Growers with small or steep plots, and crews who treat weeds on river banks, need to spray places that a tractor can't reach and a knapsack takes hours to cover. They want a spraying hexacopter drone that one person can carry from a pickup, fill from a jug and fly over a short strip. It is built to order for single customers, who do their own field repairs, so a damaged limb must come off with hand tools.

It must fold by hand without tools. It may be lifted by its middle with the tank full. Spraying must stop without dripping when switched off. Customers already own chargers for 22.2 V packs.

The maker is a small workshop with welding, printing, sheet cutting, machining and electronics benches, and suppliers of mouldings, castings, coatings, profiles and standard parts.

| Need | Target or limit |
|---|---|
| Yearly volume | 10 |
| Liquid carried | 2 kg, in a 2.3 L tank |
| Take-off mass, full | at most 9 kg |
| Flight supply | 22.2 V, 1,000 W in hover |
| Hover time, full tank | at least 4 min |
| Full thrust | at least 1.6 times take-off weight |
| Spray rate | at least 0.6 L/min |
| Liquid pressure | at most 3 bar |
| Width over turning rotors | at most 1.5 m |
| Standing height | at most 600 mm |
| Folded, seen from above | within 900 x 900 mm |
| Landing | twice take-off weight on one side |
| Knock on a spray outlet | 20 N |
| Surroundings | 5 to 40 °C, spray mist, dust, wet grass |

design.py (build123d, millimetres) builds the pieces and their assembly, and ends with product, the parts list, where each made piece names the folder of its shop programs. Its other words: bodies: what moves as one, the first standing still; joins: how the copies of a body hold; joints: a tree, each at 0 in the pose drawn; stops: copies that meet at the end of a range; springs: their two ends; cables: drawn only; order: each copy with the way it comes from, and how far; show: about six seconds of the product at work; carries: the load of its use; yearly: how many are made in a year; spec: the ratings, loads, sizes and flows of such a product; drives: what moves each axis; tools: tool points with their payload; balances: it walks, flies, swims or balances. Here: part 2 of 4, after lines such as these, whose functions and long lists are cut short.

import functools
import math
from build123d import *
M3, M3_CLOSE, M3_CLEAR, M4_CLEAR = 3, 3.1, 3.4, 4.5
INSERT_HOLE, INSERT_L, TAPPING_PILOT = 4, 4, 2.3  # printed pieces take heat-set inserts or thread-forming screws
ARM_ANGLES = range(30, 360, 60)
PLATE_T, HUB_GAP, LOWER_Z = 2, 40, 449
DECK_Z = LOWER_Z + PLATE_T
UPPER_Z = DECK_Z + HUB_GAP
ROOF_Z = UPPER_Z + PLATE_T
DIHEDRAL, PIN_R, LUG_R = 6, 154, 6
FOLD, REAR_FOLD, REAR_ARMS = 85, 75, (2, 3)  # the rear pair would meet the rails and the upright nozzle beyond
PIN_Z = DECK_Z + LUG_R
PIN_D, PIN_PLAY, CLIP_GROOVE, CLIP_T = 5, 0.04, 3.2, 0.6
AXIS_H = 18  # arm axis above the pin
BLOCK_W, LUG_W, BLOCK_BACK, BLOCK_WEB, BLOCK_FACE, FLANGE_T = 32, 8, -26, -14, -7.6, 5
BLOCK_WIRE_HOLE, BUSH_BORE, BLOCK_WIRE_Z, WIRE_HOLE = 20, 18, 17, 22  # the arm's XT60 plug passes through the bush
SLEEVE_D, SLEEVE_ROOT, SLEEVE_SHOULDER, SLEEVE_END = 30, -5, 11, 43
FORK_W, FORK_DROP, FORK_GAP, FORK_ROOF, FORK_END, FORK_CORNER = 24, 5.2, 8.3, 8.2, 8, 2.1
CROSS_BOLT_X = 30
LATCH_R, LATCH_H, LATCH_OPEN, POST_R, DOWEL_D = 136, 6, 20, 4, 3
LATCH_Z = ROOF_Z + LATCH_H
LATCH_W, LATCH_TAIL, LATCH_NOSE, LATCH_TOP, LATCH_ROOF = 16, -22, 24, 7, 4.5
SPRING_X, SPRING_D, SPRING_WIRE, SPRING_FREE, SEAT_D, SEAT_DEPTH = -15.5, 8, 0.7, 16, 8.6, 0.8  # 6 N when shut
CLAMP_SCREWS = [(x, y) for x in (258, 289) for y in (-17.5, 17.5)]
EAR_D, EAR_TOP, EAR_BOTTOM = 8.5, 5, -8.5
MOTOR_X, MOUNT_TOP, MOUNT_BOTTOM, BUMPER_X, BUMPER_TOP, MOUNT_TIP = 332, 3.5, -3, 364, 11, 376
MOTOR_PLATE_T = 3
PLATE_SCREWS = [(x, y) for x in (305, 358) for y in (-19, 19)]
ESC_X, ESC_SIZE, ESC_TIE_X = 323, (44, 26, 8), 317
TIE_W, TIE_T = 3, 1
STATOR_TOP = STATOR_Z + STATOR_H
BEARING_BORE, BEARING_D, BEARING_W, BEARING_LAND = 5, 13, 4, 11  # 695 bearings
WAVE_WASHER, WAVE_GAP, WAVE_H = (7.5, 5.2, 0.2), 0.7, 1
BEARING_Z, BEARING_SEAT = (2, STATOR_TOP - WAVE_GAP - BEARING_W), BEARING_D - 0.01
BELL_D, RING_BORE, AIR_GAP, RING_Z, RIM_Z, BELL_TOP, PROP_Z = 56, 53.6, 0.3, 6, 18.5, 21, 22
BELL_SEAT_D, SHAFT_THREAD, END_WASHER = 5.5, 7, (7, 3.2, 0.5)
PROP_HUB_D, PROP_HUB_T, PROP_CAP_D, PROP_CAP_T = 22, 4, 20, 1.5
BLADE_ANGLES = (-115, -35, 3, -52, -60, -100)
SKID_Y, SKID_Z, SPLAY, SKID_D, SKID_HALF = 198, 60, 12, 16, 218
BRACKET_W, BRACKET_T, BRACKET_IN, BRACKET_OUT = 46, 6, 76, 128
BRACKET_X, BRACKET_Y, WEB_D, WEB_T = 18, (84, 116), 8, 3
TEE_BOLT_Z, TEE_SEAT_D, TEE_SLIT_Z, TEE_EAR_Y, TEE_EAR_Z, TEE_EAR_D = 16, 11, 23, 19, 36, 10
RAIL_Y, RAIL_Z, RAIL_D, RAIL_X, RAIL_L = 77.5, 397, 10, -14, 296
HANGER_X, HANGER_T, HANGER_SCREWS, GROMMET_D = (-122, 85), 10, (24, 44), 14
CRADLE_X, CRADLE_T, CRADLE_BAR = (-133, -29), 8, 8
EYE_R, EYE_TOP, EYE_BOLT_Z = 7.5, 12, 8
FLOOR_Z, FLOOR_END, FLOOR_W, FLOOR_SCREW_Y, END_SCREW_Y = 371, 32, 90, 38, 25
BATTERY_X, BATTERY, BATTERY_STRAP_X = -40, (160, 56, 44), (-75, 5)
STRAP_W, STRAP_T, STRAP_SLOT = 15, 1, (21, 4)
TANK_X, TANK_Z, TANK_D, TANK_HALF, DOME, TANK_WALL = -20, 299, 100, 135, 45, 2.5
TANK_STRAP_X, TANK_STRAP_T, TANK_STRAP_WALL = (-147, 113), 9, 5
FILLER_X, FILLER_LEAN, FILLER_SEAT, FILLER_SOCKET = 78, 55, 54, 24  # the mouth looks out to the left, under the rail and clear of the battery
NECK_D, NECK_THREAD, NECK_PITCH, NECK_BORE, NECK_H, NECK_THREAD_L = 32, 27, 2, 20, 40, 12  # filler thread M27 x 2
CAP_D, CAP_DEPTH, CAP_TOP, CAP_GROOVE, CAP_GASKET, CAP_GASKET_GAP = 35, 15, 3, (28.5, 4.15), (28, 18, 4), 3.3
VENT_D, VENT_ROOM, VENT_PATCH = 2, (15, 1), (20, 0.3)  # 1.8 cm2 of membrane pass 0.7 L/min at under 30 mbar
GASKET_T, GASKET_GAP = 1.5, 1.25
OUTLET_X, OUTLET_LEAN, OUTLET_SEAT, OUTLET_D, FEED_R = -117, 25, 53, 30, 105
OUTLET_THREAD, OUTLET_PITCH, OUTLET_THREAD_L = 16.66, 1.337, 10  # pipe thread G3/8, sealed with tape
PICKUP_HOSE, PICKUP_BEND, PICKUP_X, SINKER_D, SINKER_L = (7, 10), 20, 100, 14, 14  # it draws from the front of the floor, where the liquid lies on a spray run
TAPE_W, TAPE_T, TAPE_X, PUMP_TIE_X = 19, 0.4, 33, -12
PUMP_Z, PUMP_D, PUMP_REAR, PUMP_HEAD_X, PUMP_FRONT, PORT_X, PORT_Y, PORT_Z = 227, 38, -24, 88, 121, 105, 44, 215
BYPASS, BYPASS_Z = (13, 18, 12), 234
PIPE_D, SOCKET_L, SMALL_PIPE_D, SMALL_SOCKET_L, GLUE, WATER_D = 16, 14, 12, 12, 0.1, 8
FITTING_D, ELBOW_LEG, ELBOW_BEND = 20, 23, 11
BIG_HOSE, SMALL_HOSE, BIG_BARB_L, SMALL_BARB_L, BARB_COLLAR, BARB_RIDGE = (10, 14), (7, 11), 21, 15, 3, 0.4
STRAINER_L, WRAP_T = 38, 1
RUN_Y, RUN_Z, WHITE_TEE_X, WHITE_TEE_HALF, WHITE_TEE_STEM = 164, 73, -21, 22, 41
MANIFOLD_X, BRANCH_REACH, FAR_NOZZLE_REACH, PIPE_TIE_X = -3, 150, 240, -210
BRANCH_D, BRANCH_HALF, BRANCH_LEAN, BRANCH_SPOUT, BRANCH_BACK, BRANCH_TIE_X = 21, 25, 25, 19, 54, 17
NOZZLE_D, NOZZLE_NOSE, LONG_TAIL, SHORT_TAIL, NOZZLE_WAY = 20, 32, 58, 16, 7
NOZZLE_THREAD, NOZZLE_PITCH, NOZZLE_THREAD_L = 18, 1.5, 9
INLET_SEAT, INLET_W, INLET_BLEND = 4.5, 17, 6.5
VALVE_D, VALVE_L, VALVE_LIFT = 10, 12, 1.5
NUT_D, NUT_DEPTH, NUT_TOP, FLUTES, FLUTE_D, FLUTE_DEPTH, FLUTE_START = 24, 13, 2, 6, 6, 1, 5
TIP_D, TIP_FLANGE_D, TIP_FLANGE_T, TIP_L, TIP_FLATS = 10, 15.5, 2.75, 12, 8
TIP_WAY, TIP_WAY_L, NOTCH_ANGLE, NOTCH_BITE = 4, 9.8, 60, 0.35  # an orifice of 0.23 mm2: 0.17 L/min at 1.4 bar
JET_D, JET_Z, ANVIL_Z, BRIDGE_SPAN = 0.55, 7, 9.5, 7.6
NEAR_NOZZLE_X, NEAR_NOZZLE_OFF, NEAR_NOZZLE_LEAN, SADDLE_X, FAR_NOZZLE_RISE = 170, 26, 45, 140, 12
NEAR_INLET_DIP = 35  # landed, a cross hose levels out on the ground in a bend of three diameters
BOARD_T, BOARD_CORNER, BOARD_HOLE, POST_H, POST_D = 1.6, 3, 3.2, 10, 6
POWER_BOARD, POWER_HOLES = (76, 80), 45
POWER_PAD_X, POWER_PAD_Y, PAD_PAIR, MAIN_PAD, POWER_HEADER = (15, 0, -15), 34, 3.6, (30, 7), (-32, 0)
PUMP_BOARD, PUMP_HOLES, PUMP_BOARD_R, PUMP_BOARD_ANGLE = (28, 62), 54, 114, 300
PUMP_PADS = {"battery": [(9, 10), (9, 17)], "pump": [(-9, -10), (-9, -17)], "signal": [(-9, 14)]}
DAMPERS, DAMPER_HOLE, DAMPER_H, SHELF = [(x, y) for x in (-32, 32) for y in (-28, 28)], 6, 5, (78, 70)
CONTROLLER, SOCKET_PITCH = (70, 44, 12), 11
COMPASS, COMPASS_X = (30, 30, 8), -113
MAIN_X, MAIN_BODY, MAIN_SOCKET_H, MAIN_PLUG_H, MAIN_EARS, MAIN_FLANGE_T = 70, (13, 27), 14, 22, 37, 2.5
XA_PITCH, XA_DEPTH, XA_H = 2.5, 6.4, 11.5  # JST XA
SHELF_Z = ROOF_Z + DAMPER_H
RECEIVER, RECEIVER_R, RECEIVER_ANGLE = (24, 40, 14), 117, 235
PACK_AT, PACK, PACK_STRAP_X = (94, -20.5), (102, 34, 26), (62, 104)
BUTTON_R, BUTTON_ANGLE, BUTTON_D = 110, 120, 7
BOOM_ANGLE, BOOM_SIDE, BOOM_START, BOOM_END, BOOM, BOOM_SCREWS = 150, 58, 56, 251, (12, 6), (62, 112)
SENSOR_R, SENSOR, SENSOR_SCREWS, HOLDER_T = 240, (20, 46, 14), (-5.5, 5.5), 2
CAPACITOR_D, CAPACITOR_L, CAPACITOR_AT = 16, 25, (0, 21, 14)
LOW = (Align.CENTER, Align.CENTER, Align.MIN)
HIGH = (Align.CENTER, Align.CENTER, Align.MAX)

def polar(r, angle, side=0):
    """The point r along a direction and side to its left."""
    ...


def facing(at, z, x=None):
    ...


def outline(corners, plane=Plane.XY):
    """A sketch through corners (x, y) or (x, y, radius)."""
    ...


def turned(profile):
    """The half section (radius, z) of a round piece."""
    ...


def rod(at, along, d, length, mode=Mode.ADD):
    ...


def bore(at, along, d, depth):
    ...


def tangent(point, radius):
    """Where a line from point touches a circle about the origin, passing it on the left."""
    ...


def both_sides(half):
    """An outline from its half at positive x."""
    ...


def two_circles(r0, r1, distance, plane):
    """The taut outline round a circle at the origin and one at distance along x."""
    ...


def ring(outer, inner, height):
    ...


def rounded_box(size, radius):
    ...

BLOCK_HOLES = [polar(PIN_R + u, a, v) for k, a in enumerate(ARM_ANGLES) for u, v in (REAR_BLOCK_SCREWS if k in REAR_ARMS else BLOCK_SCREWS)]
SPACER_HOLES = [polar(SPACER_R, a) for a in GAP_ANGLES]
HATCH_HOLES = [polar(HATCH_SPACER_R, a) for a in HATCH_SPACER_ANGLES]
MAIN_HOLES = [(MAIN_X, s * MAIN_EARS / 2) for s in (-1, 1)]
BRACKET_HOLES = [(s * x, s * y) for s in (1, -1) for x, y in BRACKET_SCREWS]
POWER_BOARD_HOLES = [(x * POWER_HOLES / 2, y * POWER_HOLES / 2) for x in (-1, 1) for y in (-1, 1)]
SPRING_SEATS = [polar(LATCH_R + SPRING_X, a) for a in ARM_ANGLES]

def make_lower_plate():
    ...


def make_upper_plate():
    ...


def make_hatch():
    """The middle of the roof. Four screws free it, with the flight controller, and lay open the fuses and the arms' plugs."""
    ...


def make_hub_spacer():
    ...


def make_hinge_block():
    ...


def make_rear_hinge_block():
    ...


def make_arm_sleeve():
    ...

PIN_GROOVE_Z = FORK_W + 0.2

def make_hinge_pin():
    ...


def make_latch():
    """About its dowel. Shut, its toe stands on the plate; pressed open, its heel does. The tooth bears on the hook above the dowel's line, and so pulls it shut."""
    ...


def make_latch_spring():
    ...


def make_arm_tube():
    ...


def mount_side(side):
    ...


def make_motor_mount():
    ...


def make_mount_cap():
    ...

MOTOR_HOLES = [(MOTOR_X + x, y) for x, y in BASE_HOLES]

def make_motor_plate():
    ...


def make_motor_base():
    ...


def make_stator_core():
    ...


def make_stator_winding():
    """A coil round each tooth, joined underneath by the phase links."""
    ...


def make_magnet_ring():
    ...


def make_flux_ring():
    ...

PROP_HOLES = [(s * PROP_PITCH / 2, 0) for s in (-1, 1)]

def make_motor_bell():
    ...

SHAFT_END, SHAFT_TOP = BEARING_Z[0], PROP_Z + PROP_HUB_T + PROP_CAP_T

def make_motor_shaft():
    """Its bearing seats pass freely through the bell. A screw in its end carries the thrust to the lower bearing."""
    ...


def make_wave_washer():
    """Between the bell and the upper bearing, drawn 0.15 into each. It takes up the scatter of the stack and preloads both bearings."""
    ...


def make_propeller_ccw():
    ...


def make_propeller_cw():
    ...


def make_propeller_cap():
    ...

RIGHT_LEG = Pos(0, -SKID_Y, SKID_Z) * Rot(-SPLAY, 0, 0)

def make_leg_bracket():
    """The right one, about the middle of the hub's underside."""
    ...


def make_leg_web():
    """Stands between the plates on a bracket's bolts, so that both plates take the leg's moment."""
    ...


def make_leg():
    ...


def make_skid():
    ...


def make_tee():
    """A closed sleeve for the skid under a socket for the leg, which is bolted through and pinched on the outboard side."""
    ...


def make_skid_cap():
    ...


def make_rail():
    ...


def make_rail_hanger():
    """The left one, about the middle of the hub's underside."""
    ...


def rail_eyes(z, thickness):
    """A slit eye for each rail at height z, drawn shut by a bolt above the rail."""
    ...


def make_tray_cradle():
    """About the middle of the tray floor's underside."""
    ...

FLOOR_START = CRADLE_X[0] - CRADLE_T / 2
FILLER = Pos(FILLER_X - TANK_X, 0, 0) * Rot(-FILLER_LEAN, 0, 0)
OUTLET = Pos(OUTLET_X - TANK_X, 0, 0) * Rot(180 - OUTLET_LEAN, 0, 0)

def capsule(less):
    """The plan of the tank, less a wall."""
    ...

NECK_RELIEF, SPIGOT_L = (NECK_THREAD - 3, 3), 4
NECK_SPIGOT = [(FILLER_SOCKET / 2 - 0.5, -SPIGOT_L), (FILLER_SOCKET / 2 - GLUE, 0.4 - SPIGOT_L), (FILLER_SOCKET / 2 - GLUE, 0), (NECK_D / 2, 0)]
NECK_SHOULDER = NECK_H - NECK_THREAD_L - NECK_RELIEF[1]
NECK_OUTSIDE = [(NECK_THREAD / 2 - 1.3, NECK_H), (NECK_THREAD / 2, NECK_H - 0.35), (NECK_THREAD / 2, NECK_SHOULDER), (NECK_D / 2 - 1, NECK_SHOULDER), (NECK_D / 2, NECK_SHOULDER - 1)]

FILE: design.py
def make_filler_neck():
    with BuildPart() as part:
        revolve(turned([(NECK_BORE / 2, -SPIGOT_L), *NECK_SPIGOT, *NECK_OUTSIDE[::-1], (NECK_BORE / 2, NECK_H)]), Axis.Z)
        with Locations((0, 0, NECK_SHOULDER)):
            add(ring(NECK_D, *NECK_RELIEF), mode=Mode.SUBTRACT)
    return part.part


CAP_THREAD_L = CAP_DEPTH - CAP_GROOVE[1]


def screw_cap(d, depth, top, thread, pitch, thread_length, hole):
    """A fluted cap with its mouth at z = 0."""
    with BuildPart() as part:
        Cylinder(d / 2, depth + top, align=LOW)
        chamfer(part.edges().sort_by(Axis.Z)[-1], 1)
        with Locations([(*polar(d / 2 + FLUTE_D / 2 - FLUTE_DEPTH, a), FLUTE_START) for a in range(0, 360, 360 // FLUTES)]):
            Cylinder(FLUTE_D / 2, depth + top, align=LOW, mode=Mode.SUBTRACT)
        bore((0, 0, 0), (0, 0, 1), thread, thread_length)
        bore((0, 0, 0), (0, 0, 1), thread - pitch, depth)
        Hole(hole / 2)
    return part.part


def make_filler_cap():
    """The gasket snaps into a groove behind the thread; a room behind the vent patch lets all of the membrane breathe."""
    with BuildPart() as part:
        add(screw_cap(CAP_D, CAP_DEPTH, CAP_TOP, NECK_THREAD, NECK_PITCH, CAP_THREAD_L, VENT_D))
        bore((0, 0, CAP_DEPTH), (0, 0, -1), *CAP_GROOVE)
        bore((0, 0, CAP_DEPTH), (0, 0, 1), *VENT_ROOM)
    return part.part


def make_filler_gasket():
    return ring(*CAP_GASKET)


def barb(d, start, length):
    """Three ridges for a hose of bore d, from the root to the tip."""
    step = (length - 6) / 3
    ridges = [p for k in range(3) for p in ((d / 2, start + 6 + k * step), (d / 2 + BARB_RIDGE, start + 6.4 + k * step))]
    return [(d / 2, start), *ridges, (d / 2 - 0.3, start + length)]


OUTLET_L, OUTLET_BORE, PICKUP_BORE = FEED_R - OUTLET_SEAT - ELBOW_LEG + OUTLET_THREAD_L, 10, 4
OUTLET_RELIEF = (OUTLET_THREAD - 2.2, 2)
OUTLET_SHOULDER = OUTLET_L - OUTLET_THREAD_L - OUTLET_RELIEF[1]
OUTLET_BARB = [(r, -z) for r, z in barb(PICKUP_HOSE[0] + 0.3, SPIGOT_L, SMALL_BARB_L)]
OUTLET_INNER = [(PIPE_D / 2 - 0.5, -SPIGOT_L), (PIPE_D / 2 - GLUE, 0.4 - SPIGOT_L), (PIPE_D / 2 - GLUE, 0), (OUTLET_D / 2, 0)]
OUTLET_OUTER = [(OUTLET_THREAD / 2 - 1, OUTLET_L), (OUTLET_THREAD / 2, OUTLET_L - 1), (OUTLET_THREAD / 2, OUTLET_SHOULDER), (10.5, OUTLET_SHOULDER), (10.5, 17), (14, 12), (OUTLET_D / 2, 4)]


def make_tank_outlet():
    """A threaded nipple outside the tank, and a barb for the pick-up hose inside."""
    with BuildPart() as part:
        add(hollow(OUTLET_BARB[::-1] + OUTLET_INNER + OUTLET_OUTER[::-1], PICKUP_BORE))
        bore((0, 0, 0), (0, 0, 1), OUTLET_BORE, OUTLET_L)
        with Locations((0, 0, OUTLET_SHOULDER)):
            add(ring(OUTLET_D, *OUTLET_RELIEF), mode=Mode.SUBTRACT)
    return part.part


def make_pickup_hose():
    """About the tank's middle, with its sinker on the floor."""
    z, root = TANK_WALL - TANK_D / 2 + SINKER_D / 2 + 0.1, Plane(OUTLET * Pos(0, 0, OUTLET_SEAT - SPIGOT_L))
    end = (PICKUP_X - TANK_X, 0, z)
    with BuildPart() as part:
        with BuildLine() as way:
            FilletPolyline(root.origin, root.origin - root.z_dir * (SMALL_BARB_L + 1.4 * PICKUP_BEND), (0, 0, z), end, radius=PICKUP_BEND)
        with BuildSketch(root):
            Circle(PICKUP_HOSE[1] / 2)
            Circle(PICKUP_HOSE[0] / 2, mode=Mode.SUBTRACT)
        sweep(path=way.wire())
        with Locations(facing(end, (1, 0, 0))):
            add(ring(SINKER_D, PICKUP_HOSE[0] - 1, SINKER_L))
    return part.part


STRAP_EYE_Z = RAIL_Z - TANK_Z
STRAP_OUT, STRAP_IN = (RAIL_Y + 5, STRAP_EYE_Z - 9), (RAIL_Y - 6, STRAP_EYE_Z - 9)
STRAP_TOUCH = tangent(STRAP_OUT, TANK_D / 2 + TANK_STRAP_WALL)
TAPE_OVER = STRAP_TOUCH[0] + (STRAP_OUT[0] - STRAP_TOUCH[0]) / (STRAP_OUT[1] - STRAP_TOUCH[1]) * (TAPE_W / 2 - STRAP_TOUCH[1])


def make_tank_strap():
    """A U about the tank's axis, with an eye on each rail."""
    inner, outer = tangent(STRAP_IN, TANK_D / 2), STRAP_TOUCH
    arm = [outer, STRAP_OUT, (RAIL_Y + EYE_R, STRAP_EYE_Z - 6), (RAIL_Y + EYE_R, STRAP_EYE_Z + EYE_TOP), (RAIL_Y - EYE_R, STRAP_EYE_Z + EYE_TOP), (RAIL_Y - EYE_R, STRAP_EYE_Z - 6), STRAP_IN, inner]
    with BuildPart() as part:
        with BuildSketch(Plane.YZ):
            with BuildLine():
                Polyline(arm)
                Polyline([(-y, z) for y, z in arm])
                ThreePointArc(inner, (0, -TANK_D / 2), (-inner[0], inner[1]))
                ThreePointArc(outer, (0, -TANK_D / 2 - TANK_STRAP_WALL), (-outer[0], outer[1]))
            make_face()
        extrude(amount=TANK_STRAP_T / 2, both=True)
        rail_eyes(STRAP_EYE_Z, TANK_STRAP_T)
    return part.part


def make_tank_tape():
    """Wound lengthwise round the tank and over both straps."""
    def plan(more):
        with BuildSketch() as sketch:
            add(capsule(-more))
            for x, way in zip(TANK_STRAP_X, (-1, 1)):
                x, half = x - TANK_X, TANK_STRAP_T / 2 + more / 2
                dome = (way * (TANK_HALF + (DOME + more) * math.cos(1.0)), (TANK_D / 2 + more) * math.sin(1.0) - 0.01)
                add(outline(mount_side([(x - way * 50, TANK_D / 2 + more - 0.01), (x - way * half, TAPE_OVER + more), (x + way * half, TAPE_OVER + more), dome][::way])))
        return sketch.sketch
    with BuildPart() as part:
        extrude(plan(TAPE_T), TAPE_W / 2, both=True)
        extrude(plan(0), TAPE_W / 2, both=True, mode=Mode.SUBTRACT)
    return part.part


FEED_WAY, FEED_SLOPE = (12, -44, 209.5), 10


def make_hose_tape():
    """A turn round the feed hose, run up to the lengthwise tape where that crosses the front strap."""
    slope, hose_r = math.radians(FEED_SLOPE), BIG_HOSE[1] / 2
    start = Vector(FEED_WAY) + Vector(0, -hose_r - TAPE_T / 2, 0)
    end = Vector(TANK_STRAP_X[1] - TANK_STRAP_T / 2, -TAPE_OVER - 1.5 * TAPE_T, TANK_Z)
    run = Vector(end.X - start.X, end.Y - start.Y, 0)
    rise, half = end.Z - start.Z, TAPE_W / 2
    with BuildPart() as part:
        with Locations(facing(FEED_WAY, (math.cos(slope), 0, math.sin(slope))) * Pos(0, 0, -half)):
            add(ring(2 * (hose_r + TAPE_T), 2 * hose_r, TAPE_W))
        side = Plane(start, x_dir=run, z_dir=run.cross(Vector(0, 0, 1)))
        extrude(outline([(-half, -1), (half + 6, 0), (run.length, rise - 2.5 * half), (run.length, rise), (run.length - half, rise)], side), TAPE_T / 2, both=True)
    return part.part


def make_pump_saddle():
    """About the pump's axis."""
    with BuildPart() as part:
        with BuildSketch(Plane.YZ.offset(PUMP_REAR + 4)):
            with Locations((0, 20)):
                RectangleRounded(30, 20, 1)
            Circle(PUMP_D / 2, mode=Mode.SUBTRACT)
            with Locations((0, TANK_Z - PUMP_Z)):
                Circle(TANK_D / 2, mode=Mode.SUBTRACT)
        extrude(amount=76)
    return part.part


def band(d0, d1, distance, width, thickness):
    """A tie or tape round two round things that lie along z, the second at distance along x."""
    with BuildPart() as part:
        extrude(two_circles(d0 / 2 + thickness, d1 / 2 + thickness, distance, Plane.XY), width / 2, both=True)
        if thickness >= TIE_T:
            with Locations((distance + d1 / 2 + thickness / 2, 0)):
                Box(4, 5, width + 2, align=(Align.MIN, Align.CENTER, Align.CENTER))
        extrude(two_circles(d0 / 2, d1 / 2, distance, Plane.XY), width / 2, both=True, mode=Mode.SUBTRACT)
    return part.part


def strap(across, height, width, thickness):
    """A strap about x round a stack that stands on z = 0."""
    with BuildPart() as part:
        with BuildSketch(Plane.YZ):
            with Locations((0, height / 2)):
                RectangleRounded(across + 2 * thickness, height + 2 * thickness, thickness + 0.1)
                RectangleRounded(across, height, 0.1, mode=Mode.SUBTRACT)
        extrude(amount=width / 2, both=True)
    return part.part


# ---------------------------------------------------------------- pump and plumbing

ARMATURE_X, ECCENTRIC_X = (PUMP_REAR + 12, PUMP_REAR + 52), PUMP_HEAD_X - 20


def make_pump():
    """About its motor's axis."""
    z = PORT_Z - PUMP_Z
    with BuildPart() as part:
        rod((PUMP_REAR, 0, 0), (1, 0, 0), PUMP_D, PUMP_HEAD_X - PUMP_REAR)
        chamfer(part.faces().sort_by(Axis.X)[0].edges(), 2)
        rod((PUMP_REAR - 4, 0, 0), (1, 0, 0), 14, 4)
        with BuildSketch(Plane.YZ.offset(PUMP_HEAD_X)):
            with Locations((0, -5)):
                RectangleRounded(40, 40, 7)
        extrude(amount=PUMP_FRONT - PUMP_HEAD_X)
        with Locations((PUMP_FRONT, 0, BYPASS_Z - PUMP_Z)):
            Box(*BYPASS, align=(Align.MIN, Align.CENTER, Align.CENTER))
        chamfer(part.faces().sort_by(Axis.X)[-1].edges(), 1)
        reach = PORT_Y - ELBOW_LEG + SOCKET_L
        rod((PORT_X, -reach, z), (0, 1, 0), PIPE_D, 2 * reach)
        bore((PORT_X, -reach, z), (0, 1, 0), WATER_D, 2 * reach)
        bore((PUMP_REAR + 2, 0, 0), (1, 0, 0), 3.25, ECCENTRIC_X - PUMP_REAR)
        bore((ARMATURE_X[0] - 0.2, 0, 0), (1, 0, 0), 27, ARMATURE_X[1] - ARMATURE_X[0] + 0.4)
        bore((ECCENTRIC_X - 2, 0, 0), (1, 0, 0), 28, 14)
        for y in (-9, 9):  # vents in the end bell
            bore((PUMP_REAR, y * 0.6, y), (1, 0, 0), 4, ARMATURE_X[0] - PUMP_REAR)
    return part.part


def make_pump_rotor():
    with BuildPart() as part:
        rod((PUMP_REAR + 3, 0, 0), (1, 0, 0), 3.2, ECCENTRIC_X - PUMP_REAR)
        rod((ARMATURE_X[0], 0, 0), (1, 0, 0), 26, ARMATURE_X[1] - ARMATURE_X[0])
        rod((ECCENTRIC_X, 0, 1.5), (1, 0, 0), 16, 8)
    return part.part


def elbow_with(d, depth):
    """A cement socket toward +x, and a mouth of the size given toward +z."""
    with BuildPart() as part:
        with BuildLine() as way:
            FilletPolyline((ELBOW_LEG, 0, 0), (0, 0, 0), (0, 0, ELBOW_LEG), radius=ELBOW_BEND)
        with BuildSketch(Plane.YZ.offset(ELBOW_LEG)):
            Circle(FITTING_D / 2)
            Circle(5, mode=Mode.SUBTRACT)
        sweep(path=way.wire())
        bore((ELBOW_LEG, 0, 0), (-1, 0, 0), PIPE_D + GLUE, SOCKET_L)
        bore((0, 0, ELBOW_LEG), (0, 0, -1), d, depth)
    return part.part


def make_elbow():
    return elbow_with(PIPE_D + GLUE, SOCKET_L)


def make_outlet_elbow():
    return elbow_with(OUTLET_THREAD, OUTLET_THREAD_L + 1)


def tail_outside(spigot_d, spigot_l, hose, length):
    return [(spigot_d / 2 - 0.4, -spigot_l), (spigot_d / 2, 0.4 - spigot_l), (spigot_d / 2, 0), (spigot_d / 2 + 0.9, 0), (spigot_d / 2 + 0.9, BARB_COLLAR), *barb(hose[0], BARB_COLLAR, length)]


BIG_TAIL, BIG_TAIL_BORE = tail_outside(PIPE_D, SOCKET_L, BIG_HOSE, BIG_BARB_L), 7.5
SMALL_TAIL, SMALL_TAIL_BORE = tail_outside(SMALL_PIPE_D, SMALL_SOCKET_L, SMALL_HOSE, SMALL_BARB_L), 4.5
SMALL_TAIL_MOUTH = (9, SMALL_SOCKET_L)


def hollow(outside, bore_d):
    """A round piece with a bore right through."""
    with BuildPart() as part:
        revolve(turned([(bore_d / 2, outside[0][1]), *outside, (bore_d / 2, outside[-1][1])]), Axis.Z)
    return part.part


def make_hose_tail():
    return hollow(BIG_TAIL, BIG_TAIL_BORE)


def make_small_hose_tail():
    with BuildPart() as part:
        add(hollow(SMALL_TAIL, SMALL_TAIL_BORE))
        bore((0, 0, -SMALL_SOCKET_L), (0, 0, 1), *SMALL_TAIL_MOUTH)
    return part.part


def make_strainer():
    with BuildPart() as part:
        add(hollow([(PIPE_D / 2, -SOCKET_L), (PIPE_D / 2, 0), (10, 0), (10, 8), (11, 8), (11, 30), (8.5, 31), (8.5, STRAINER_L), *barb(BIG_HOSE[0], STRAINER_L, BIG_BARB_L)], BIG_TAIL_BORE))
        with BuildSketch(Plane.XY.offset(10)):
            RegularPolygon(12, 6, major_radius=False)
            Circle(10, mode=Mode.SUBTRACT)
        extrude(amount=16)
        bore((0, 0, 10), (0, 0, 1), 17, 16)
    return part.part


def make_hose_tee():
    with BuildPart() as part:
        for way, length, d in (((1, 0, 0), WHITE_TEE_HALF, 21), ((-1, 0, 0), WHITE_TEE_HALF, 21), ((0, 0, 1), WHITE_TEE_STEM, 18)):
            leg = turned([(0, 0), (d / 2, 0), (d / 2, length), *barb(BIG_HOSE[0], length, BIG_BARB_L), (0, length + BIG_BARB_L)])
            revolve(Plane((0, 0, 0), z_dir=way) * leg, Axis((0, 0, 0), way))
        bore((-60, 0, 0), (1, 0, 0), BIG_TAIL_BORE, 120)
        bore((0, 0, 0), (0, 0, 1), BIG_TAIL_BORE - 0.5, 80)
    return part.part


TO_SKID = Vector(0, SKID_Y - RUN_Y, SKID_Z - RUN_Z)
SPOUT = Vector(0, *polar(1, 180 + BRANCH_LEAN))
PIPE_SEAT = BRANCH_HALF - SMALL_SOCKET_L


def make_branch():
    """The rear one: a run along x from a hose tail to a pipe, with a cross barrel, and a foot that lies on the left skid."""
    with BuildPart() as part:
        rod((-BRANCH_HALF, 0, 0), (1, 0, 0), BRANCH_D, 2 * BRANCH_HALF)
        rod(SPOUT * BRANCH_SPOUT, -SPOUT, 18, BRANCH_SPOUT + BRANCH_BACK - 10)
        rod(SPOUT * -BRANCH_BACK, SPOUT, 20, 14)
        chamfer(part.faces().filter_by(GeomType.PLANE).sort_by_distance(SPOUT * -BRANCH_BACK)[0].edges(), 2)
        with BuildSketch(Plane((0, 0, 0), x_dir=TO_SKID, z_dir=(1, 0, 0))):
            Rectangle(TO_SKID.length, 11, align=(Align.MIN, Align.CENTER))
            with Locations((TO_SKID.length, 0)):
                Circle(SKID_D / 2, mode=Mode.SUBTRACT)
        extrude(amount=BRANCH_HALF - 4, both=True)
        bore((-BRANCH_HALF, 0, 0), (1, 0, 0), WATER_D + 1, 2 * BRANCH_HALF)
        bore((BRANCH_HALF, 0, 0), (-1, 0, 0), PIPE_D + GLUE, SOCKET_L)
        bore((-BRANCH_HALF, 0, 0), (1, 0, 0), SMALL_PIPE_D + GLUE, SMALL_SOCKET_L)
        bore((0, 0, 0), SPOUT, NOZZLE_WAY, BRANCH_SPOUT)
        bore(SPOUT * BRANCH_SPOUT, -SPOUT, SMALL_PIPE_D + GLUE, SMALL_SOCKET_L)
        bore(SPOUT * -BRANCH_BACK, SPOUT, 10, BRANCH_BACK - BRANCH_D / 2)
    return part.part


def make_front_branch():
    with BuildPart() as part:
        add(make_branch())
        mirror(about=Plane.YZ, mode=Mode.REPLACE)
    return part.part


INLET_X = INLET_SEAT + SMALL_SOCKET_L
PIPE_L = FAR_NOZZLE_REACH - BRANCH_REACH - PIPE_SEAT - INLET_SEAT


def make_feed_pipe():
    return ring(SMALL_PIPE_D, WATER_D, PIPE_L)


NOZZLE_RELIEF = (NOZZLE_THREAD - 2.4, 3)
NOZZLE_SHOULDER = NOZZLE_NOSE - NOZZLE_THREAD_L - NOZZLE_RELIEF[1]
NOZZLE_OUTSIDE = [(NOZZLE_THREAD / 2 - 1.1, NOZZLE_NOSE), (NOZZLE_THREAD / 2, NOZZLE_NOSE - 1.1), (NOZZLE_THREAD / 2, NOZZLE_SHOULDER), (NOZZLE_D / 2, NOZZLE_SHOULDER)]
NOZZLE_GROOVE, NOZZLE_WAY_END = (NOZZLE_D - 1.6, 2), -5


def nozzle_grooves(tail):
    return [z for z in (11, -13, -42) if z > 5 - tail]


def inlet_section():
    """The body's section at the lug that holds its inlet socket."""
    with BuildSketch() as sketch:
        Circle(NOZZLE_D / 2)
        Rectangle(INLET_X, INLET_W, align=(Align.MIN, Align.CENTER))
        fillet([v for v in sketch.vertices() if 0 < v.X < INLET_X - 1], INLET_BLEND)
    return sketch.sketch


def nozzle_body(tail):
    with BuildPart() as part:
        revolve(turned([(0, NOZZLE_NOSE), *NOZZLE_OUTSIDE, (NOZZLE_D / 2, 2.5 - tail), (NOZZLE_D / 2 - 2.5, -tail), (0, -tail)]), Axis.Z)
        extrude(inlet_section(), INLET_W / 2, both=True)
        for z, groove in [(NOZZLE_SHOULDER, NOZZLE_RELIEF)] + [(z, NOZZLE_GROOVE) for z in nozzle_grooves(tail)]:
            with Locations((0, 0, z)):
                add(ring(NOZZLE_D + 2, *groove), mode=Mode.SUBTRACT)
        bore((0, 0, NOZZLE_NOSE), (0, 0, -1), VALVE_D, VALVE_L)
        bore((0, 0, NOZZLE_NOSE), (0, 0, -1), NOZZLE_WAY, NOZZLE_NOSE - NOZZLE_WAY_END)
        bore((INLET_SEAT, 0, 0), (1, 0, 0), SMALL_PIPE_D + GLUE, NOZZLE_D)
        bore((0, 0, 0), (1, 0, 0), 5, NOZZLE_D)
    return part.part


def make_nozzle_body():
    return nozzle_body(LONG_TAIL)


def make_short_nozzle_body():
    return nozzle_body(SHORT_TAIL)


NUT_THREAD_L = NUT_DEPTH - 2.5


def make_nozzle_cap():
    return screw_cap(NUT_D, NUT_DEPTH, NUT_TOP, NOZZLE_THREAD, NOZZLE_PITCH, NUT_THREAD_L, TIP_D + 0.2)


TIP_OUTSIDE = [(TIP_D / 2 - 1.5, TIP_L), (TIP_D / 2, TIP_L - 1.5), (TIP_D / 2, TIP_FLANGE_T), (TIP_FLANGE_D / 2, TIP_FLANGE_T), (TIP_FLANGE_D / 2, 0)]
TIP_POINT = 1.2
NOTCH_Z = TIP_WAY_L + TIP_POINT - NOTCH_BITE


def tip_blank(way_l):
    """A tip with its blind bore. A spanner on its two flats aims it while the cap is tightened."""
    with BuildPart() as part:
        revolve(turned([(0, TIP_L), *TIP_OUTSIDE, (TIP_WAY / 2, 0), (TIP_WAY / 2, way_l), (0, way_l + TIP_POINT)]), Axis.Z)
        with Locations([(0, s * (TIP_FLATS + TIP_D) / 2, TIP_FLANGE_T + NUT_TOP) for s in (-1, 1)]):
            Box(TIP_D, TIP_D, TIP_L, align=LOW, mode=Mode.SUBTRACT)
    return part.part


def make_nozzle_tip():
    """A flat-fan tip: a V notch cuts across the point of its bore."""
    half = (TIP_L - NOTCH_Z) * math.tan(math.radians(NOTCH_ANGLE / 2))
    with BuildPart() as part:
        add(tip_blank(TIP_WAY_L))
        extrude(outline([(0, NOTCH_Z), (half, TIP_L), (-half, TIP_L)], Plane.YZ), TIP_D, both=True, mode=Mode.SUBTRACT)
    return part.part


def make_deflector_tip():
    """An anvil tip: its jet meets a cone under a bridge, and leaves on the two open sides as a level sheet."""
    with BuildPart() as part:
        add(tip_blank(JET_Z - 2))
        with Locations((0, 0, JET_Z)):
            Box(BRIDGE_SPAN, TIP_D, ANVIL_Z - JET_Z, align=LOW, mode=Mode.SUBTRACT)
        revolve(turned([(0, JET_Z + 1), (0.8, ANVIL_Z - 0.5), (3, ANVIL_Z), (0, ANVIL_Z)]), Axis.Z)
        bore((0, 0, 0), (0, 0, 1), JET_D, JET_Z)
    return part.part


def make_nozzle_gasket():
    return ring(TIP_FLANGE_D, 8, GASKET_T)


def make_valve_cage():
    with BuildPart() as part:
        revolve(turned([(2, 0), (VALVE_D / 2 - 0.05, 0), (VALVE_D / 2 - 0.05, VALVE_L), (1.03, VALVE_L), (1.03, 9), (4.2, 9), (4.2, 3), (2, 3)]), Axis.Z)
        for a in range(0, 360, 90):
            bore((*polar(2.9, a), 9), (0, 0, 1), 2, VALVE_L)
    return part.part


def make_valve_poppet():
    with BuildPart() as part:
        revolve(turned([(0, 3), (3, 3), (3, 5), (1.7, 5), (1.7, 9 - VALVE_LIFT), (1, 9 - VALVE_LIFT), (1, VALVE_L - VALVE_LIFT), (0, VALVE_L - VALVE_LIFT)]), Axis.Z)
    return part.part


def make_nozzle_saddle():
    """Between a skid on the z axis and a nozzle along x from it."""
    with BuildPart() as part:
        with BuildSketch():
            Rectangle(NEAR_NOZZLE_OFF, 12, align=(Align.MIN, Align.CENTER))
            Circle(SKID_D / 2, mode=Mode.SUBTRACT)
            with Locations((NEAR_NOZZLE_OFF, 0)):
                Circle(NOZZLE_D / 2, mode=Mode.SUBTRACT)
        extrude(amount=9, both=True)
    return part.part


def hose(size, start, end, grip, between=()):
    """A hose from one barb's root to another's, straight over both."""
    a, b = Plane(start), Plane(end)
    p, q = a.origin + a.z_dir * grip, b.origin + b.z_dir * grip
    with BuildPart() as part:
        with BuildLine() as way:
            if between:
                Line(a.origin, p)
                Spline(p, *between, q, tangents=(a.z_dir, -b.z_dir))
                Line(q, b.origin)
            else:
                Line(a.origin, b.origin)
        with BuildSketch(a):
            Circle(size[1] / 2)
            Circle(size[0] / 2, mode=Mode.SUBTRACT)
        sweep(path=way.wire())
    return part.part


def hose_wrap(start, end, between):
    """A spiral wrap on a cross hose, from barb to barb. It takes the wear of the ground."""
    a, b = (Plane(place).offset(SMALL_BARB_L + 1) for place in (start, end))
    inner = SMALL_HOSE[1] / 2 - 0.02
    with BuildPart() as part:
        with BuildLine() as way:
            Spline(a.origin, *between, b.origin, tangents=(a.z_dir, -b.z_dir))
        with BuildSketch(a):
            Circle(inner + WRAP_T)
            Circle(inner, mode=Mode.SUBTRACT)
        sweep(path=way.wire())
    return part.part


def hose_clamp(size):
    """An ear clamp, drawn 0.2 into its hose."""
    with BuildPart() as part:
        Cylinder(size[1] / 2 + 0.4, 6)
        with Locations((size[1] / 2, 0, 0)):
            Box(7, 5, 6)
            Box(5.8, 3.8, 6, mode=Mode.SUBTRACT)
        Cylinder(size[1] / 2 - 0.2, 6, mode=Mode.SUBTRACT)
    return part.part


# ---------------------------------------------------------------- avionics

def power_pad(k, side):
    """The pad of arm k on the power board: plus on the right (-1), minus on the left (1), looking outward."""
    s = 1 if k < 3 else -1
    return (s * (POWER_PAD_X[k % 3] - side * PAD_PAIR), s * POWER_PAD_Y)


def board(size, *drillings):
    with BuildPart() as part:
        with BuildSketch():
            RectangleRounded(*size, BOARD_CORNER)
        extrude(amount=BOARD_T)
        for d, places in drillings:
            with Locations(places):
                Hole(d / 2)
    return part.part


PUMP_BOARD_HOLES = [(0, s * PUMP_HOLES / 2) for s in (-1, 1)]


def make_power_board():
    return board(POWER_BOARD, (BOARD_HOLE, POWER_BOARD_HOLES), (4.4, [(MAIN_PAD[0], s * MAIN_PAD[1]) for s in (-1, 1)]), (3, [power_pad(k, s) for k in range(6) for s in (-1, 1)]))


def make_pump_board():
    return board(PUMP_BOARD, (BOARD_HOLE, PUMP_BOARD_HOLES), (1.6, PUMP_PADS["battery"] + PUMP_PADS["pump"]))


def make_board_post():
    return ring(POST_D, M3, POST_H)


def make_controller_shelf():
    with BuildPart() as part:
        with BuildSketch():
            RectangleRounded(*SHELF, 7)
            RectangleRounded(40, 26, 5, mode=Mode.SUBTRACT)
        extrude(amount=PLATE_T)
        with Locations(DAMPERS):
            Hole(DAMPER_HOLE / 2)
    return part.part


def make_damper():
    neck, top = DAMPER_HOLE / 2, DAMPER_H + PLATE_T
    with BuildPart() as part:
        revolve(turned([(1.5, -PLATE_T - 1.2), (4, -PLATE_T - 1.2), (4, -PLATE_T), (neck, -PLATE_T), (neck, 0), (4.2, 0), (5.5, DAMPER_H / 2, 1.5), (4.2, DAMPER_H),
                        (neck, DAMPER_H), (neck, top), (4, top), (4, top + 1.2), (1.5, top + 1.2)]), Axis.Z)
    return part.part


def make_flight_controller():
    with BuildPart() as part:
        add(rounded_box(CONTROLLER, 2))
        with Locations((0, 0, 4)):  # sockets down both sides
            with GridLocations(SOCKET_PITCH, CONTROLLER[1], 5, 2):
                Box(9, 2, 4, align=LOW, mode=Mode.SUBTRACT)
    return part.part

def make_sensor_boom():
    with BuildPart() as part:
        with Locations((BOOM_START, 0, 0)):
            Box(BOOM_END - BOOM_START, *BOOM, align=(Align.MIN, Align.CENTER, Align.MIN))
        with Locations([(x, 0) for x in (*BOOM_SCREWS, *(SENSOR_R + u for u in SENSOR_SCREWS))]):
            Hole(M3_CLEAR / 2)
    return part.part


def make_sensor_holder():
    """A channel under the boom's end, with a cradle for the range finder's capacitor."""
    with BuildPart() as part:
        Box(SENSOR[0] + 4.6, SENSOR[1] + 4, 12, align=HIGH)
        with Locations((0, 0, -HOLDER_T)):
            Box(SENSOR[0] + 0.6, SENSOR[1] + 4, 12, align=HIGH, mode=Mode.SUBTRACT)
        with Locations((0, 17, 0)):
            Box(15, 16, CAPACITOR_AT[2] - 4, align=LOW)
        bore((0, 0, CAPACITOR_AT[2]), (0, 1, 0), CAPACITOR_D + GLUE, 40)
        for x in SENSOR_SCREWS:
            bore((x, 0, 0), (0, 0, -1), M3_CLEAR, HOLDER_T)
    return part.part


def make_range_finder():
    with BuildPart() as part:
        Box(*SENSOR, align=HIGH)
        fillet(part.edges().filter_by(Axis.Z), 3)
        for y in (-11, 11):
            rod((0, y, -SENSOR[2]), (0, 0, -1), 19, 20)
            bore((0, y, -SENSOR[2] - 17), (0, 0, -1), 15, 3)
        for x in SENSOR_SCREWS:
            bore((x, 0, 0), (0, 0, -1), M3, 7)
    return part.part


def plug_pair(size):
    """A mated plug and socket along z, keyed by two bevelled corners."""
    w, t, length = size
    with BuildPart() as part:
        extrude(outline([(-w / 2, -t / 2), (w / 2 - t / 3, -t / 2), (w / 2, -t / 6), (w / 2, t / 6), (w / 2 - t / 3, t / 2), (-w / 2, t / 2)]), length / 2, both=True)
        with Locations([(0, s * t / 2, z) for s in (-1, 1) for z in (-length / 3, 0, length / 3)]):
            Box(w / 2, 0.8, 1.5, mode=Mode.SUBTRACT)
    return part.part


MAIN_SPIGOT = (MAIN_BODY[0] - 3, MAIN_BODY[1] - 3, 10)


def main_spigot(play):
    """The section at which the main plug enters its socket, keyed by two bevelled corners."""
    t, w = MAIN_SPIGOT[0] / 2 + play, MAIN_SPIGOT[1] / 2 + play
    return outline(both_sides([(t, -w), (t, w - 3), (t - 3, w)]))


def make_main_socket():
    """About its mouth, which is flush with the hub's underside; its flange is bolted on the lower plate."""
    with BuildPart() as part:
        with BuildSketch():
            RectangleRounded(*MAIN_BODY, 2)
        extrude(amount=MAIN_SOCKET_H)
        with BuildSketch(Plane.XY.offset(PLATE_T)):
            RectangleRounded(MAIN_BODY[0] + 2, MAIN_EARS + 8, 4)
            with Locations([(0, y) for _, y in MAIN_HOLES]):
                Circle(M3_CLEAR / 2, mode=Mode.SUBTRACT)
        extrude(amount=MAIN_FLANGE_T)
        extrude(main_spigot(0.02), MAIN_SPIGOT[2], dir=(0, 0, 1), mode=Mode.SUBTRACT)
    return part.part


def make_main_plug():
    with BuildPart() as part:
        with BuildSketch():
            RectangleRounded(*MAIN_BODY, 2)
        extrude(amount=-MAIN_PLUG_H)
        with Locations([(s * MAIN_BODY[0] / 2, 0, -MAIN_PLUG_H * k / 4) for s in (-1, 1) for k in (1, 2, 3)]):
            Box(1, MAIN_BODY[1] / 2, 2, mode=Mode.SUBTRACT)
        extrude(main_spigot(0), MAIN_SPIGOT[2], dir=(0, 0, 1))
    return part.part


def latching_plug(ways):
    """A JST XA plug in its shrouded header, with its row along y and its latch toward -x."""
    with BuildPart() as part:
        Box(XA_DEPTH, XA_PITCH * (ways + 1), XA_H - 3, align=LOW)
        Box(XA_DEPTH - 2, XA_PITCH * (ways + 1) - 1.2, XA_H, align=LOW)
        with Locations((-XA_DEPTH / 2, 0, 3)):
            Box(2, 4, XA_H - 3, align=LOW)
    return part.part


def make_button():
    with BuildPart() as part:
        revolve(turned([(0, -12), (4.75, -12), (4.75, -PLATE_T), (BUTTON_D / 2, -PLATE_T), (BUTTON_D / 2, 4), (2, 4), (2, 8), (0, 8)]), Axis.Z)
        with Locations((-2, 0, -12), (2, 0, -12)):
            Box(2, 0.6, 5, align=HIGH)
    return part.part


def make_button_nut():
    with BuildPart() as part:
        with BuildSketch():
            RegularPolygon(5, 6, major_radius=False)
            Circle(BUTTON_D / 2, mode=Mode.SUBTRACT)
        extrude(amount=2)
    return part.part


# ---------------------------------------------------------------- standard parts

def key_socket(top, across, depth):
    with BuildSketch(Plane.XY.offset(top - depth)) as sketch:
        RegularPolygon(across / 2, 6, major_radius=False)
    extrude(sketch.sketch, depth, mode=Mode.SUBTRACT)


@functools.cache
def cap_screw(length):
    """ISO 4762, M3."""
    with BuildPart() as part:
        revolve(turned([(0, -length), (1.15, -length), (1.5, 0.36 - length), (1.5, 0), (2.75, 0), (2.75, 2.7), (2.5, 3), (0, 3)]), Axis.Z)
        key_socket(3, 2.5, 1.6)
    return part.part


@functools.cache
def button_screw(length, d=M3):
    """ISO 7380."""
    head = 0.55 * d
    with BuildPart() as part:
        revolve(turned([(0, -length), (0.38 * d, -length), (d / 2, 0.12 * d - length), (d / 2, 0), (0.95 * d, 0), (0.95 * d, 0.15 * head), (0.8 * d, 0.55 * head), (0.42 * d, head), (0, head)]), Axis.Z)
        key_socket(head, {3: 2, 4: 2.5}[d], 0.6 * head)
    return part.part


def make_tapping_screw():
    """ISO 7049, 2.9 x 13."""
    with BuildPart() as part:
        revolve(turned([(0, -13), (0.3, -13), (1.45, -10.7), (1.45, 0), (2.75, 0), (2.75, 1.4), (1.8, 2.4), (0, 2.4)]), Axis.Z)
        with Locations((0, 0, 2.4)):
            for size in ((3, 0.7), (0.7, 3)):
                Box(*size, 1.3, align=HIGH, mode=Mode.SUBTRACT)
    return part.part


def make_insert():
    with BuildPart() as part:
        Cylinder(INSERT_HOLE / 2, INSERT_L, align=HIGH)
        Hole(M3 / 2)
    return part.part


@functools.cache
def lock_nut(d):
    """ISO 10511."""
    across = {3: 5.5, 4: 7}[d]
    with BuildPart() as part:
        with BuildSketch():
            RegularPolygon(across / 2, 6, major_radius=False)
        extrude(amount=0.8 * d)
        Cylinder(0.47 * across, d + 1, align=LOW)
        Hole(d / 2)
    return part.part


def make_clip():
    """DIN 6799, open toward +x."""
    with BuildPart() as part:
        add(ring(7, CLIP_GROOVE, CLIP_T))
        extrude(outline([(0, -1.35), (1.5, -1.35), (4, -2), (4, 2), (1.5, 1.35), (0, 1.35)]), CLIP_T, both=True, mode=Mode.SUBTRACT)
    return part.part


DOWEL_L = LATCH_W


def make_dowel():
    with BuildPart() as part:
        Cylinder(DOWEL_D / 2, DOWEL_L, align=LOW)
        chamfer(part.edges().filter_by(GeomType.CIRCLE), 0.3)
    return part.part


def make_grommet():
    half = HANGER_T / 2
    with BuildPart() as part:
        revolve(turned([(RAIL_D / 2 - 0.2, -half - 1.5), (8.5, -half - 1.5), (8.5, -half), (GROMMET_D / 2, -half), (GROMMET_D / 2, half), (8.5, half), (8.5, half + 1.5), (RAIL_D / 2 - 0.2, half + 1.5)]), Axis.Z)
    return part.part


def make_rail_cap():
    with BuildPart() as part:
        revolve(turned([(0, 2), (RAIL_D / 2 + 1.5, 2, 2), (RAIL_D / 2 + 1.5, -7), (RAIL_D / 2 - 0.2, -7), (RAIL_D / 2 - 0.2, 0), (0, 0)]), Axis.Z)
    return part.part


# ---------------------------------------------------------------- places

OVER, ALONG_X, ALONG_Y = Rot(180, 0, 0), Rot(0, 90, 0), Rot(-90, 0, 0)
RAYS = [Rot(0, 0, a) for a in ARM_ANGLES]
HINGES = [ray * Pos(PIN_R, 0, PIN_Z) for ray in RAYS]
LATCHES = [ray * Pos(LATCH_R, 0, LATCH_Z) for ray in RAYS]
ARMS = [hinge * Rot(0, -DIHEDRAL, 0) * Pos(0, 0, AXIS_H) for hinge in HINGES]
MOTORS = [arm * Pos(MOTOR_X, 0, MOUNT_TOP + MOTOR_PLATE_T) for arm in ARMS]
ROTORS = [motor * Rot(0, 0, blade - a) for motor, blade, a in zip(MOTORS, BLADE_ANGLES, ARM_ANGLES)]
RED_ARMS, BLACK_ARMS, OTHER_ARMS = (0, 5), (1, 2, 3, 4), (0, 1, 4, 5)
SIDES = [Rot(0, 0, 0), Rot(0, 0, 180)]  # right, left
LEGS = [side * RIGHT_LEG for side in SIDES]
TANK = Pos(TANK_X, 0, TANK_Z)
PUMP = Pos(0, 0, PUMP_Z)
NECK = TANK * FILLER * Pos(0, 0, FILLER_SEAT)
ELBOWS = [facing((TANK * OUTLET * Pos(0, 0, FEED_R)).position, -Plane(OUTLET).z_dir, (1, 0, 0)),
          *[facing((PORT_X, s * PORT_Y, PORT_Z), (0, -s, 0), (-1, 0, 0)) for s in (-1, 1)]]
ELBOW_MOUTHS = [facing((elbow * Pos(ELBOW_LEG, 0, 0)).position, Plane(elbow).x_dir, (0, 0, 1)) for elbow in ELBOWS]
WHITE_TEE = Pos(WHITE_TEE_X, RUN_Y, RUN_Z)
BRANCHES = [Pos(MANIFOLD_X + s * BRANCH_REACH, RUN_Y, RUN_Z) for s in (-1, 1)]  # rear, front
BIG_TAILS = [*ELBOW_MOUTHS[1:], *[branch * facing((-s * BRANCH_HALF, 0, 0), (-s, 0, 0), (0, 0, 1)) for s, branch in zip((-1, 1), BRANCHES)]]
NEAR_OFF = Vector(0, *polar(NEAR_NOZZLE_OFF, NEAR_NOZZLE_LEAN))
NOZZLES = [*[facing(Vector(s * NEAR_NOZZLE_X, -SKID_Y, SKID_Z) + NEAR_OFF, (s, 0, 0), (0, *polar(1, -NEAR_INLET_DIP))) for s in (-1, 1)],  # right rear, right front
           facing((MANIFOLD_X + FAR_NOZZLE_REACH, RUN_Y, RUN_Z), (0, *polar(1, FAR_NOZZLE_RISE)), (-1, 0, 0)),  # left front
           facing((MANIFOLD_X - FAR_NOZZLE_REACH, RUN_Y, RUN_Z), (0, 0, 1), (1, 0, 0))]  # left rear, upright
SMALL_TAILS = [*[branch * facing(SPOUT * BRANCH_SPOUT, SPOUT, (1, 0, 0)) for branch in BRANCHES], *[nozzle * facing((INLET_X, 0, 0), (1, 0, 0), (0, 0, 1)) for nozzle in NOZZLES[:2]]]
SADDLES = [facing((s * SADDLE_X, -SKID_Y, SKID_Z), (1, 0, 0), NEAR_OFF) for s in (-1, 1)]
COLLAR = Pos(0, 0, BARB_COLLAR)
# Barb roots, in pairs: feed, delivery, rear link, front link; then the rear and front cross hoses
BIG_BARBS = [ELBOW_MOUTHS[0] * Pos(0, 0, STRAINER_L), BIG_TAILS[0] * COLLAR, BIG_TAILS[1] * COLLAR, WHITE_TEE * facing((0, 0, WHITE_TEE_STEM), (0, 0, 1), (0, -1, 0)),
             WHITE_TEE * facing((-WHITE_TEE_HALF, 0, 0), (-1, 0, 0), (0, 0, 1)), BIG_TAILS[2] * COLLAR, WHITE_TEE * facing((WHITE_TEE_HALF, 0, 0), (1, 0, 0), (0, 0, 1)), BIG_TAILS[3] * COLLAR]
SMALL_BARBS = [SMALL_TAILS[k] * COLLAR for k in (0, 2, 1, 3)]
HOSE_WAYS = {"feed": [FEED_WAY], "delivery": [(-16, 148, 178)], "rear": [(-160, 60, 35), (-164, -30, 28), (-168, -110, 35)], "front": [(147, 50, 23), (156, -50, 6.8), (166, -122, 25)]}
STEM_TIE_Z = RUN_Z + WHITE_TEE_STEM - 3
STEM_TO_LEG = Vector(-WHITE_TEE_X, SKID_Y - (STEM_TIE_Z - SKID_Z) * math.tan(math.radians(SPLAY)) - RUN_Y, 0)
BOOM_PLACE = Rot(0, 0, BOOM_ANGLE) * Pos(0, BOOM_SIDE, DECK_Z)
HOLDER = BOOM_PLACE * Pos(SENSOR_R, 0, 0)
POWER_PLACE = Pos(0, 0, DECK_Z + POST_H)
PUMP_BOARD_PLACE = Rot(0, 0, PUMP_BOARD_ANGLE) * Pos(PUMP_BOARD_R, 0, DECK_Z + POST_H)
CONTROLLER_PLACE = Pos(0, 0, SHELF_Z + PLATE_T)
RECEIVER_PLACE = Rot(0, 0, RECEIVER_ANGLE) * Pos(RECEIVER_R, 0, ROOF_Z)
XT60, XT60_PLACE = (16, 8, 22), Pos(153, -136, 446) * Rot(0, 0, -30)
MAIN_PLACE = Pos(MAIN_X, 0, LOWER_Z)
FUSE, FUSE_PITCH, FUSE_PLACE = (14, 46, 13), 30, Pos(64, 0, 378)  # it lies crosswise before the pack, with a lead at each of its screws
SUPPLY_PLUG = POWER_PLACE * Pos(*POWER_HEADER, BOARD_T)
SIGNAL_PLUG = PUMP_BOARD_PLACE * Pos(*PUMP_PADS["signal"][0], BOARD_T)
COMPASS_PLACE = Pos(COMPASS_X, 0, ROOF_Z)
SERVO_PLUG, SPARE_PLACE = (8, 2.6, 14), Pos(-190, 55, 388)
XT30, LEAD_PLUG = (10, 5, 20), Pos(33, -66, 421)
ARM_PLUGS = [ray * facing((66, 0, 482), (1, 0, 0), (0, 1, 0)) for ray in RAYS]  # under the hatch
EYES = [facing((x, s * RAIL_Y, RAIL_Z + EYE_BOLT_Z), (0, s, 0), (0, 0, 1)) for x in CRADLE_X + TANK_STRAP_X for s in (1, -1)]
TEE_BOLTS = [place * facing((0, 0, TEE_BOLT_Z), (0, 1, 0)) for place in LEGS]
TEE_EARS = [place * facing((0, -TEE_EAR_Y, TEE_EAR_Z), (-1, 0, 0), (0, 0, 1)) for place in LEGS]
END_PLACE = facing((FLOOR_START, 0, FLOOR_Z - CRADLE_BAR), (-1, 0, 0), (0, -1, 0))

if __name__ == "__main__":
    spacer, block, sleeve, hinge_pin, clip, latch, spring, dowel = make_hub_spacer(), make_hinge_block(), make_arm_sleeve(), make_hinge_pin(), make_clip(), make_latch(), make_latch_spring(), make_dowel()
    rear_block, bush, web, plug = make_rear_hinge_block(), ring(BLOCK_WIRE_HOLE + 0.6, BUSH_BORE, 5), make_leg_web(), plug_pair(XT60)
    arm_tube, mount, mount_cap, motor_plate = make_arm_tube(), make_motor_mount(), make_mount_cap(), make_motor_plate()
    esc, esc_tie = rounded_box(ESC_SIZE, 1.5), strap(ESC_SIZE[1], ESC_SIZE[2] - MOUNT_BOTTOM, TIE_W, TIE_T)
    base, core, winding, magnets, flux_ring, bell, shaft = make_motor_base(), make_stator_core(), make_stator_winding(), make_magnet_ring(), make_flux_ring(), make_motor_bell(), make_motor_shaft()
    outer_ring, inner_ring, wave_washer, end_washer = ring(BEARING_D, 8, BEARING_W), ring(7.6, BEARING_BORE, BEARING_W), make_wave_washer(), ring(*END_WASHER)
    prop_ccw, prop_cw, prop_cap = make_propeller_ccw(), make_propeller_cw(), make_propeller_cap()
    bracket, leg, skid, tee, skid_cap, washer = make_leg_bracket(), make_leg(), make_skid(), make_tee(), make_skid_cap(), ring(9, 4.3, 0.8)
    rail, rail_cap, hanger, grommet, cradle, tank_strap = make_rail(), make_rail_cap(), make_rail_hanger(), make_grommet(), make_tray_cradle(), make_tank_strap()
    battery_strap, pack_strap = strap(BATTERY[1], BATTERY[2] + PLATE_T, STRAP_W, STRAP_T), strap(PACK[1], PACK[2] + PLATE_T, STRAP_W, STRAP_T)
    elbow, big_tail, small_tail, pipe, saddle = make_elbow(), make_hose_tail(), make_small_hose_tail(), make_feed_pipe(), make_nozzle_saddle()
    body, nut, tip, gasket, cage, poppet = make_nozzle_body(), make_nozzle_cap(), make_nozzle_tip(), make_nozzle_gasket(), make_valve_cage(), make_valve_poppet()
    short_body, big_clamp, small_clamp = make_short_nozzle_body(), hose_clamp(BIG_HOSE), hose_clamp(SMALL_HOSE)
    nozzle_tie, branch_tie = band(SKID_D, NOZZLE_D, NEAR_NOZZLE_OFF, TIE_W, TIE_T), band(SKID_D, BRANCH_D, TO_SKID.length, TIE_W, TIE_T)
    post, damper, insert, tapping_screw = make_board_post(), make_damper(), make_insert(), make_tapping_screw()
    assembly = Compound(children=[
        Pos(0, 0, LOWER_Z) * make_lower_plate(),  # Lower plate-1
        Pos(0, 0, UPPER_Z) * make_upper_plate(),  # Upper plate-1
        Pos(0, 0, UPPER_Z) * make_hatch(),  # Hatch-1
        *[Pos(x, y, DECK_Z) * spacer for x, y in SPACER_HOLES + HATCH_HOLES],  # Hub spacer
        *[HINGES[k] * block for k in OTHER_ARMS],  # Hinge block
        *[HINGES[k] * rear_block for k in REAR_ARMS],  # Rear hinge block
        *[hinge * Pos(BLOCK_WEB, 0, BLOCK_WIRE_Z) * ALONG_X * bush for hinge in HINGES],  # Wire bush
        *[Pos(x, y, LOWER_Z) * OVER * button_screw(8) for x, y in BLOCK_HOLES + SPACER_HOLES + HATCH_HOLES],  # Lower hub screw
        *[Pos(x, y, ROOF_Z) * button_screw(8) for x, y in BLOCK_HOLES + SPACER_HOLES],  # Upper hub screw
        *[Pos(x, y, ROOF_Z) * button_screw(8) for x, y in HATCH_HOLES],  # Hatch screw
        *[hinge * ALONG_Y * Pos(0, 0, -FORK_W / 2) * hinge_pin for hinge in HINGES],  # Hinge pin
        *[hinge * ALONG_Y * Pos(0, 0, PIN_GROOVE_Z - FORK_W / 2) * Rot(0, 0, 180) * clip for hinge in HINGES],  # Pin clip
        *[place * latch for place in LATCHES],  # Latch
        *[place * ALONG_Y * Pos(0, 0, -DOWEL_L / 2) * dowel for place in LATCHES],  # Latch dowel
        *[Pos(x, y, ROOF_Z - SEAT_DEPTH) * spring for x, y in SPRING_SEATS],  # Latch spring
        *[arm * sleeve for arm in ARMS],  # Arm sleeve
        *[arm * arm_tube for arm in ARMS],  # Arm tube
        *[arm * Pos(CROSS_BOLT_X, 0, SLEEVE_D / 2) * button_screw(35) for arm in ARMS],  # Cross bolt
        *[arm * Pos(CROSS_BOLT_X, 0, -SLEEVE_D / 2) * OVER * lock_nut(3) for arm in ARMS],  # Cross nut
        *[ARMS[k] * mount for k in RED_ARMS],  # Front motor mount
        *[ARMS[k] * mount for k in BLACK_ARMS],  # Motor mount
        *[ARMS[k] * mount_cap for k in RED_ARMS],  # Front mount cap
        *[ARMS[k] * mount_cap for k in BLACK_ARMS],  # Mount cap
        *[arm * Pos(x, y, MOUNT_TOP) * insert for arm in ARMS for x, y in PLATE_SCREWS],  # Mount insert
        *[arm * Pos(x, y, EAR_TOP) * tapping_screw for arm in ARMS for x, y in CLAMP_SCREWS],  # Clamp screw
        *[arm * Pos(0, 0, MOUNT_TOP) * motor_plate for arm in ARMS],  # Motor plate
        *[arm * Pos(x, y, MOUNT_TOP + MOTOR_PLATE_T) * cap_screw(8) for arm in ARMS for x, y in PLATE_SCREWS],  # Plate screw
        *[arm * Pos(x, y, MOUNT_TOP) * OVER * cap_screw(8) for arm in ARMS for x, y in MOTOR_HOLES],  # Motor screw
        *[arm * Pos(ESC_X, 0, MOUNT_BOTTOM - ESC_SIZE[2]) * esc for arm in ARMS],  # Speed controller
        *[arm * Pos(ESC_TIE_X, 0, MOUNT_BOTTOM - ESC_SIZE[2]) * esc_tie for arm in ARMS],  # Controller tie
        *[motor * base for motor in MOTORS],  # Motor base
        *[motor * core for motor in MOTORS],  # Stator core
        *[motor * winding for motor in MOTORS],  # Stator winding
        *[motor * Pos(0, 0, z) * outer_ring for motor in MOTORS for z in BEARING_Z],  # Bearing outer ring
        *[rotor * Pos(0, 0, z) * inner_ring for rotor in ROTORS for z in BEARING_Z],  # Bearing inner ring
        *[rotor * bell for rotor in ROTORS],  # Motor bell
        *[rotor * flux_ring for rotor in ROTORS],  # Flux ring
        *[rotor * magnets for rotor in ROTORS],  # Magnet ring
        *[rotor * shaft for rotor in ROTORS],  # Motor shaft
        *[rotor * Pos(0, 0, STATOR_TOP - WAVE_GAP / 2) * wave_washer for rotor in ROTORS],  # Wave washer
        *[rotor * Pos(0, 0, SHAFT_END) * OVER * end_washer for rotor in ROTORS],  # Shaft washer
        *[rotor * Pos(0, 0, SHAFT_END - END_WASHER[2]) * OVER * button_screw(6) for rotor in ROTORS],  # Shaft screw
        *[rotor * Pos(0, 0, PROP_Z) * prop_ccw for rotor in ROTORS[0::2]],  # Propeller CCW
        *[rotor * Pos(0, 0, PROP_Z) * prop_cw for rotor in ROTORS[1::2]],  # Propeller CW
        *[rotor * Pos(0, 0, PROP_Z + PROP_HUB_T) * prop_cap for rotor in ROTORS],  # Propeller cap
        *[rotor * Pos(x, y, SHAFT_TOP) * cap_screw(10) for rotor in ROTORS for x, y in PROP_HOLES],  # Propeller screw
        *[side * Pos(0, 0, LOWER_Z) * bracket for side in SIDES],  # Leg bracket
        *[Pos(x, y, LOWER_Z - BRACKET_T) * OVER * lock_nut(3) for x, y in BRACKET_HOLES],  # Bracket nut
        *[side * Pos(s * BRACKET_X, 0, DECK_Z) * web for side in SIDES for s in (-1, 1)],  # Leg web
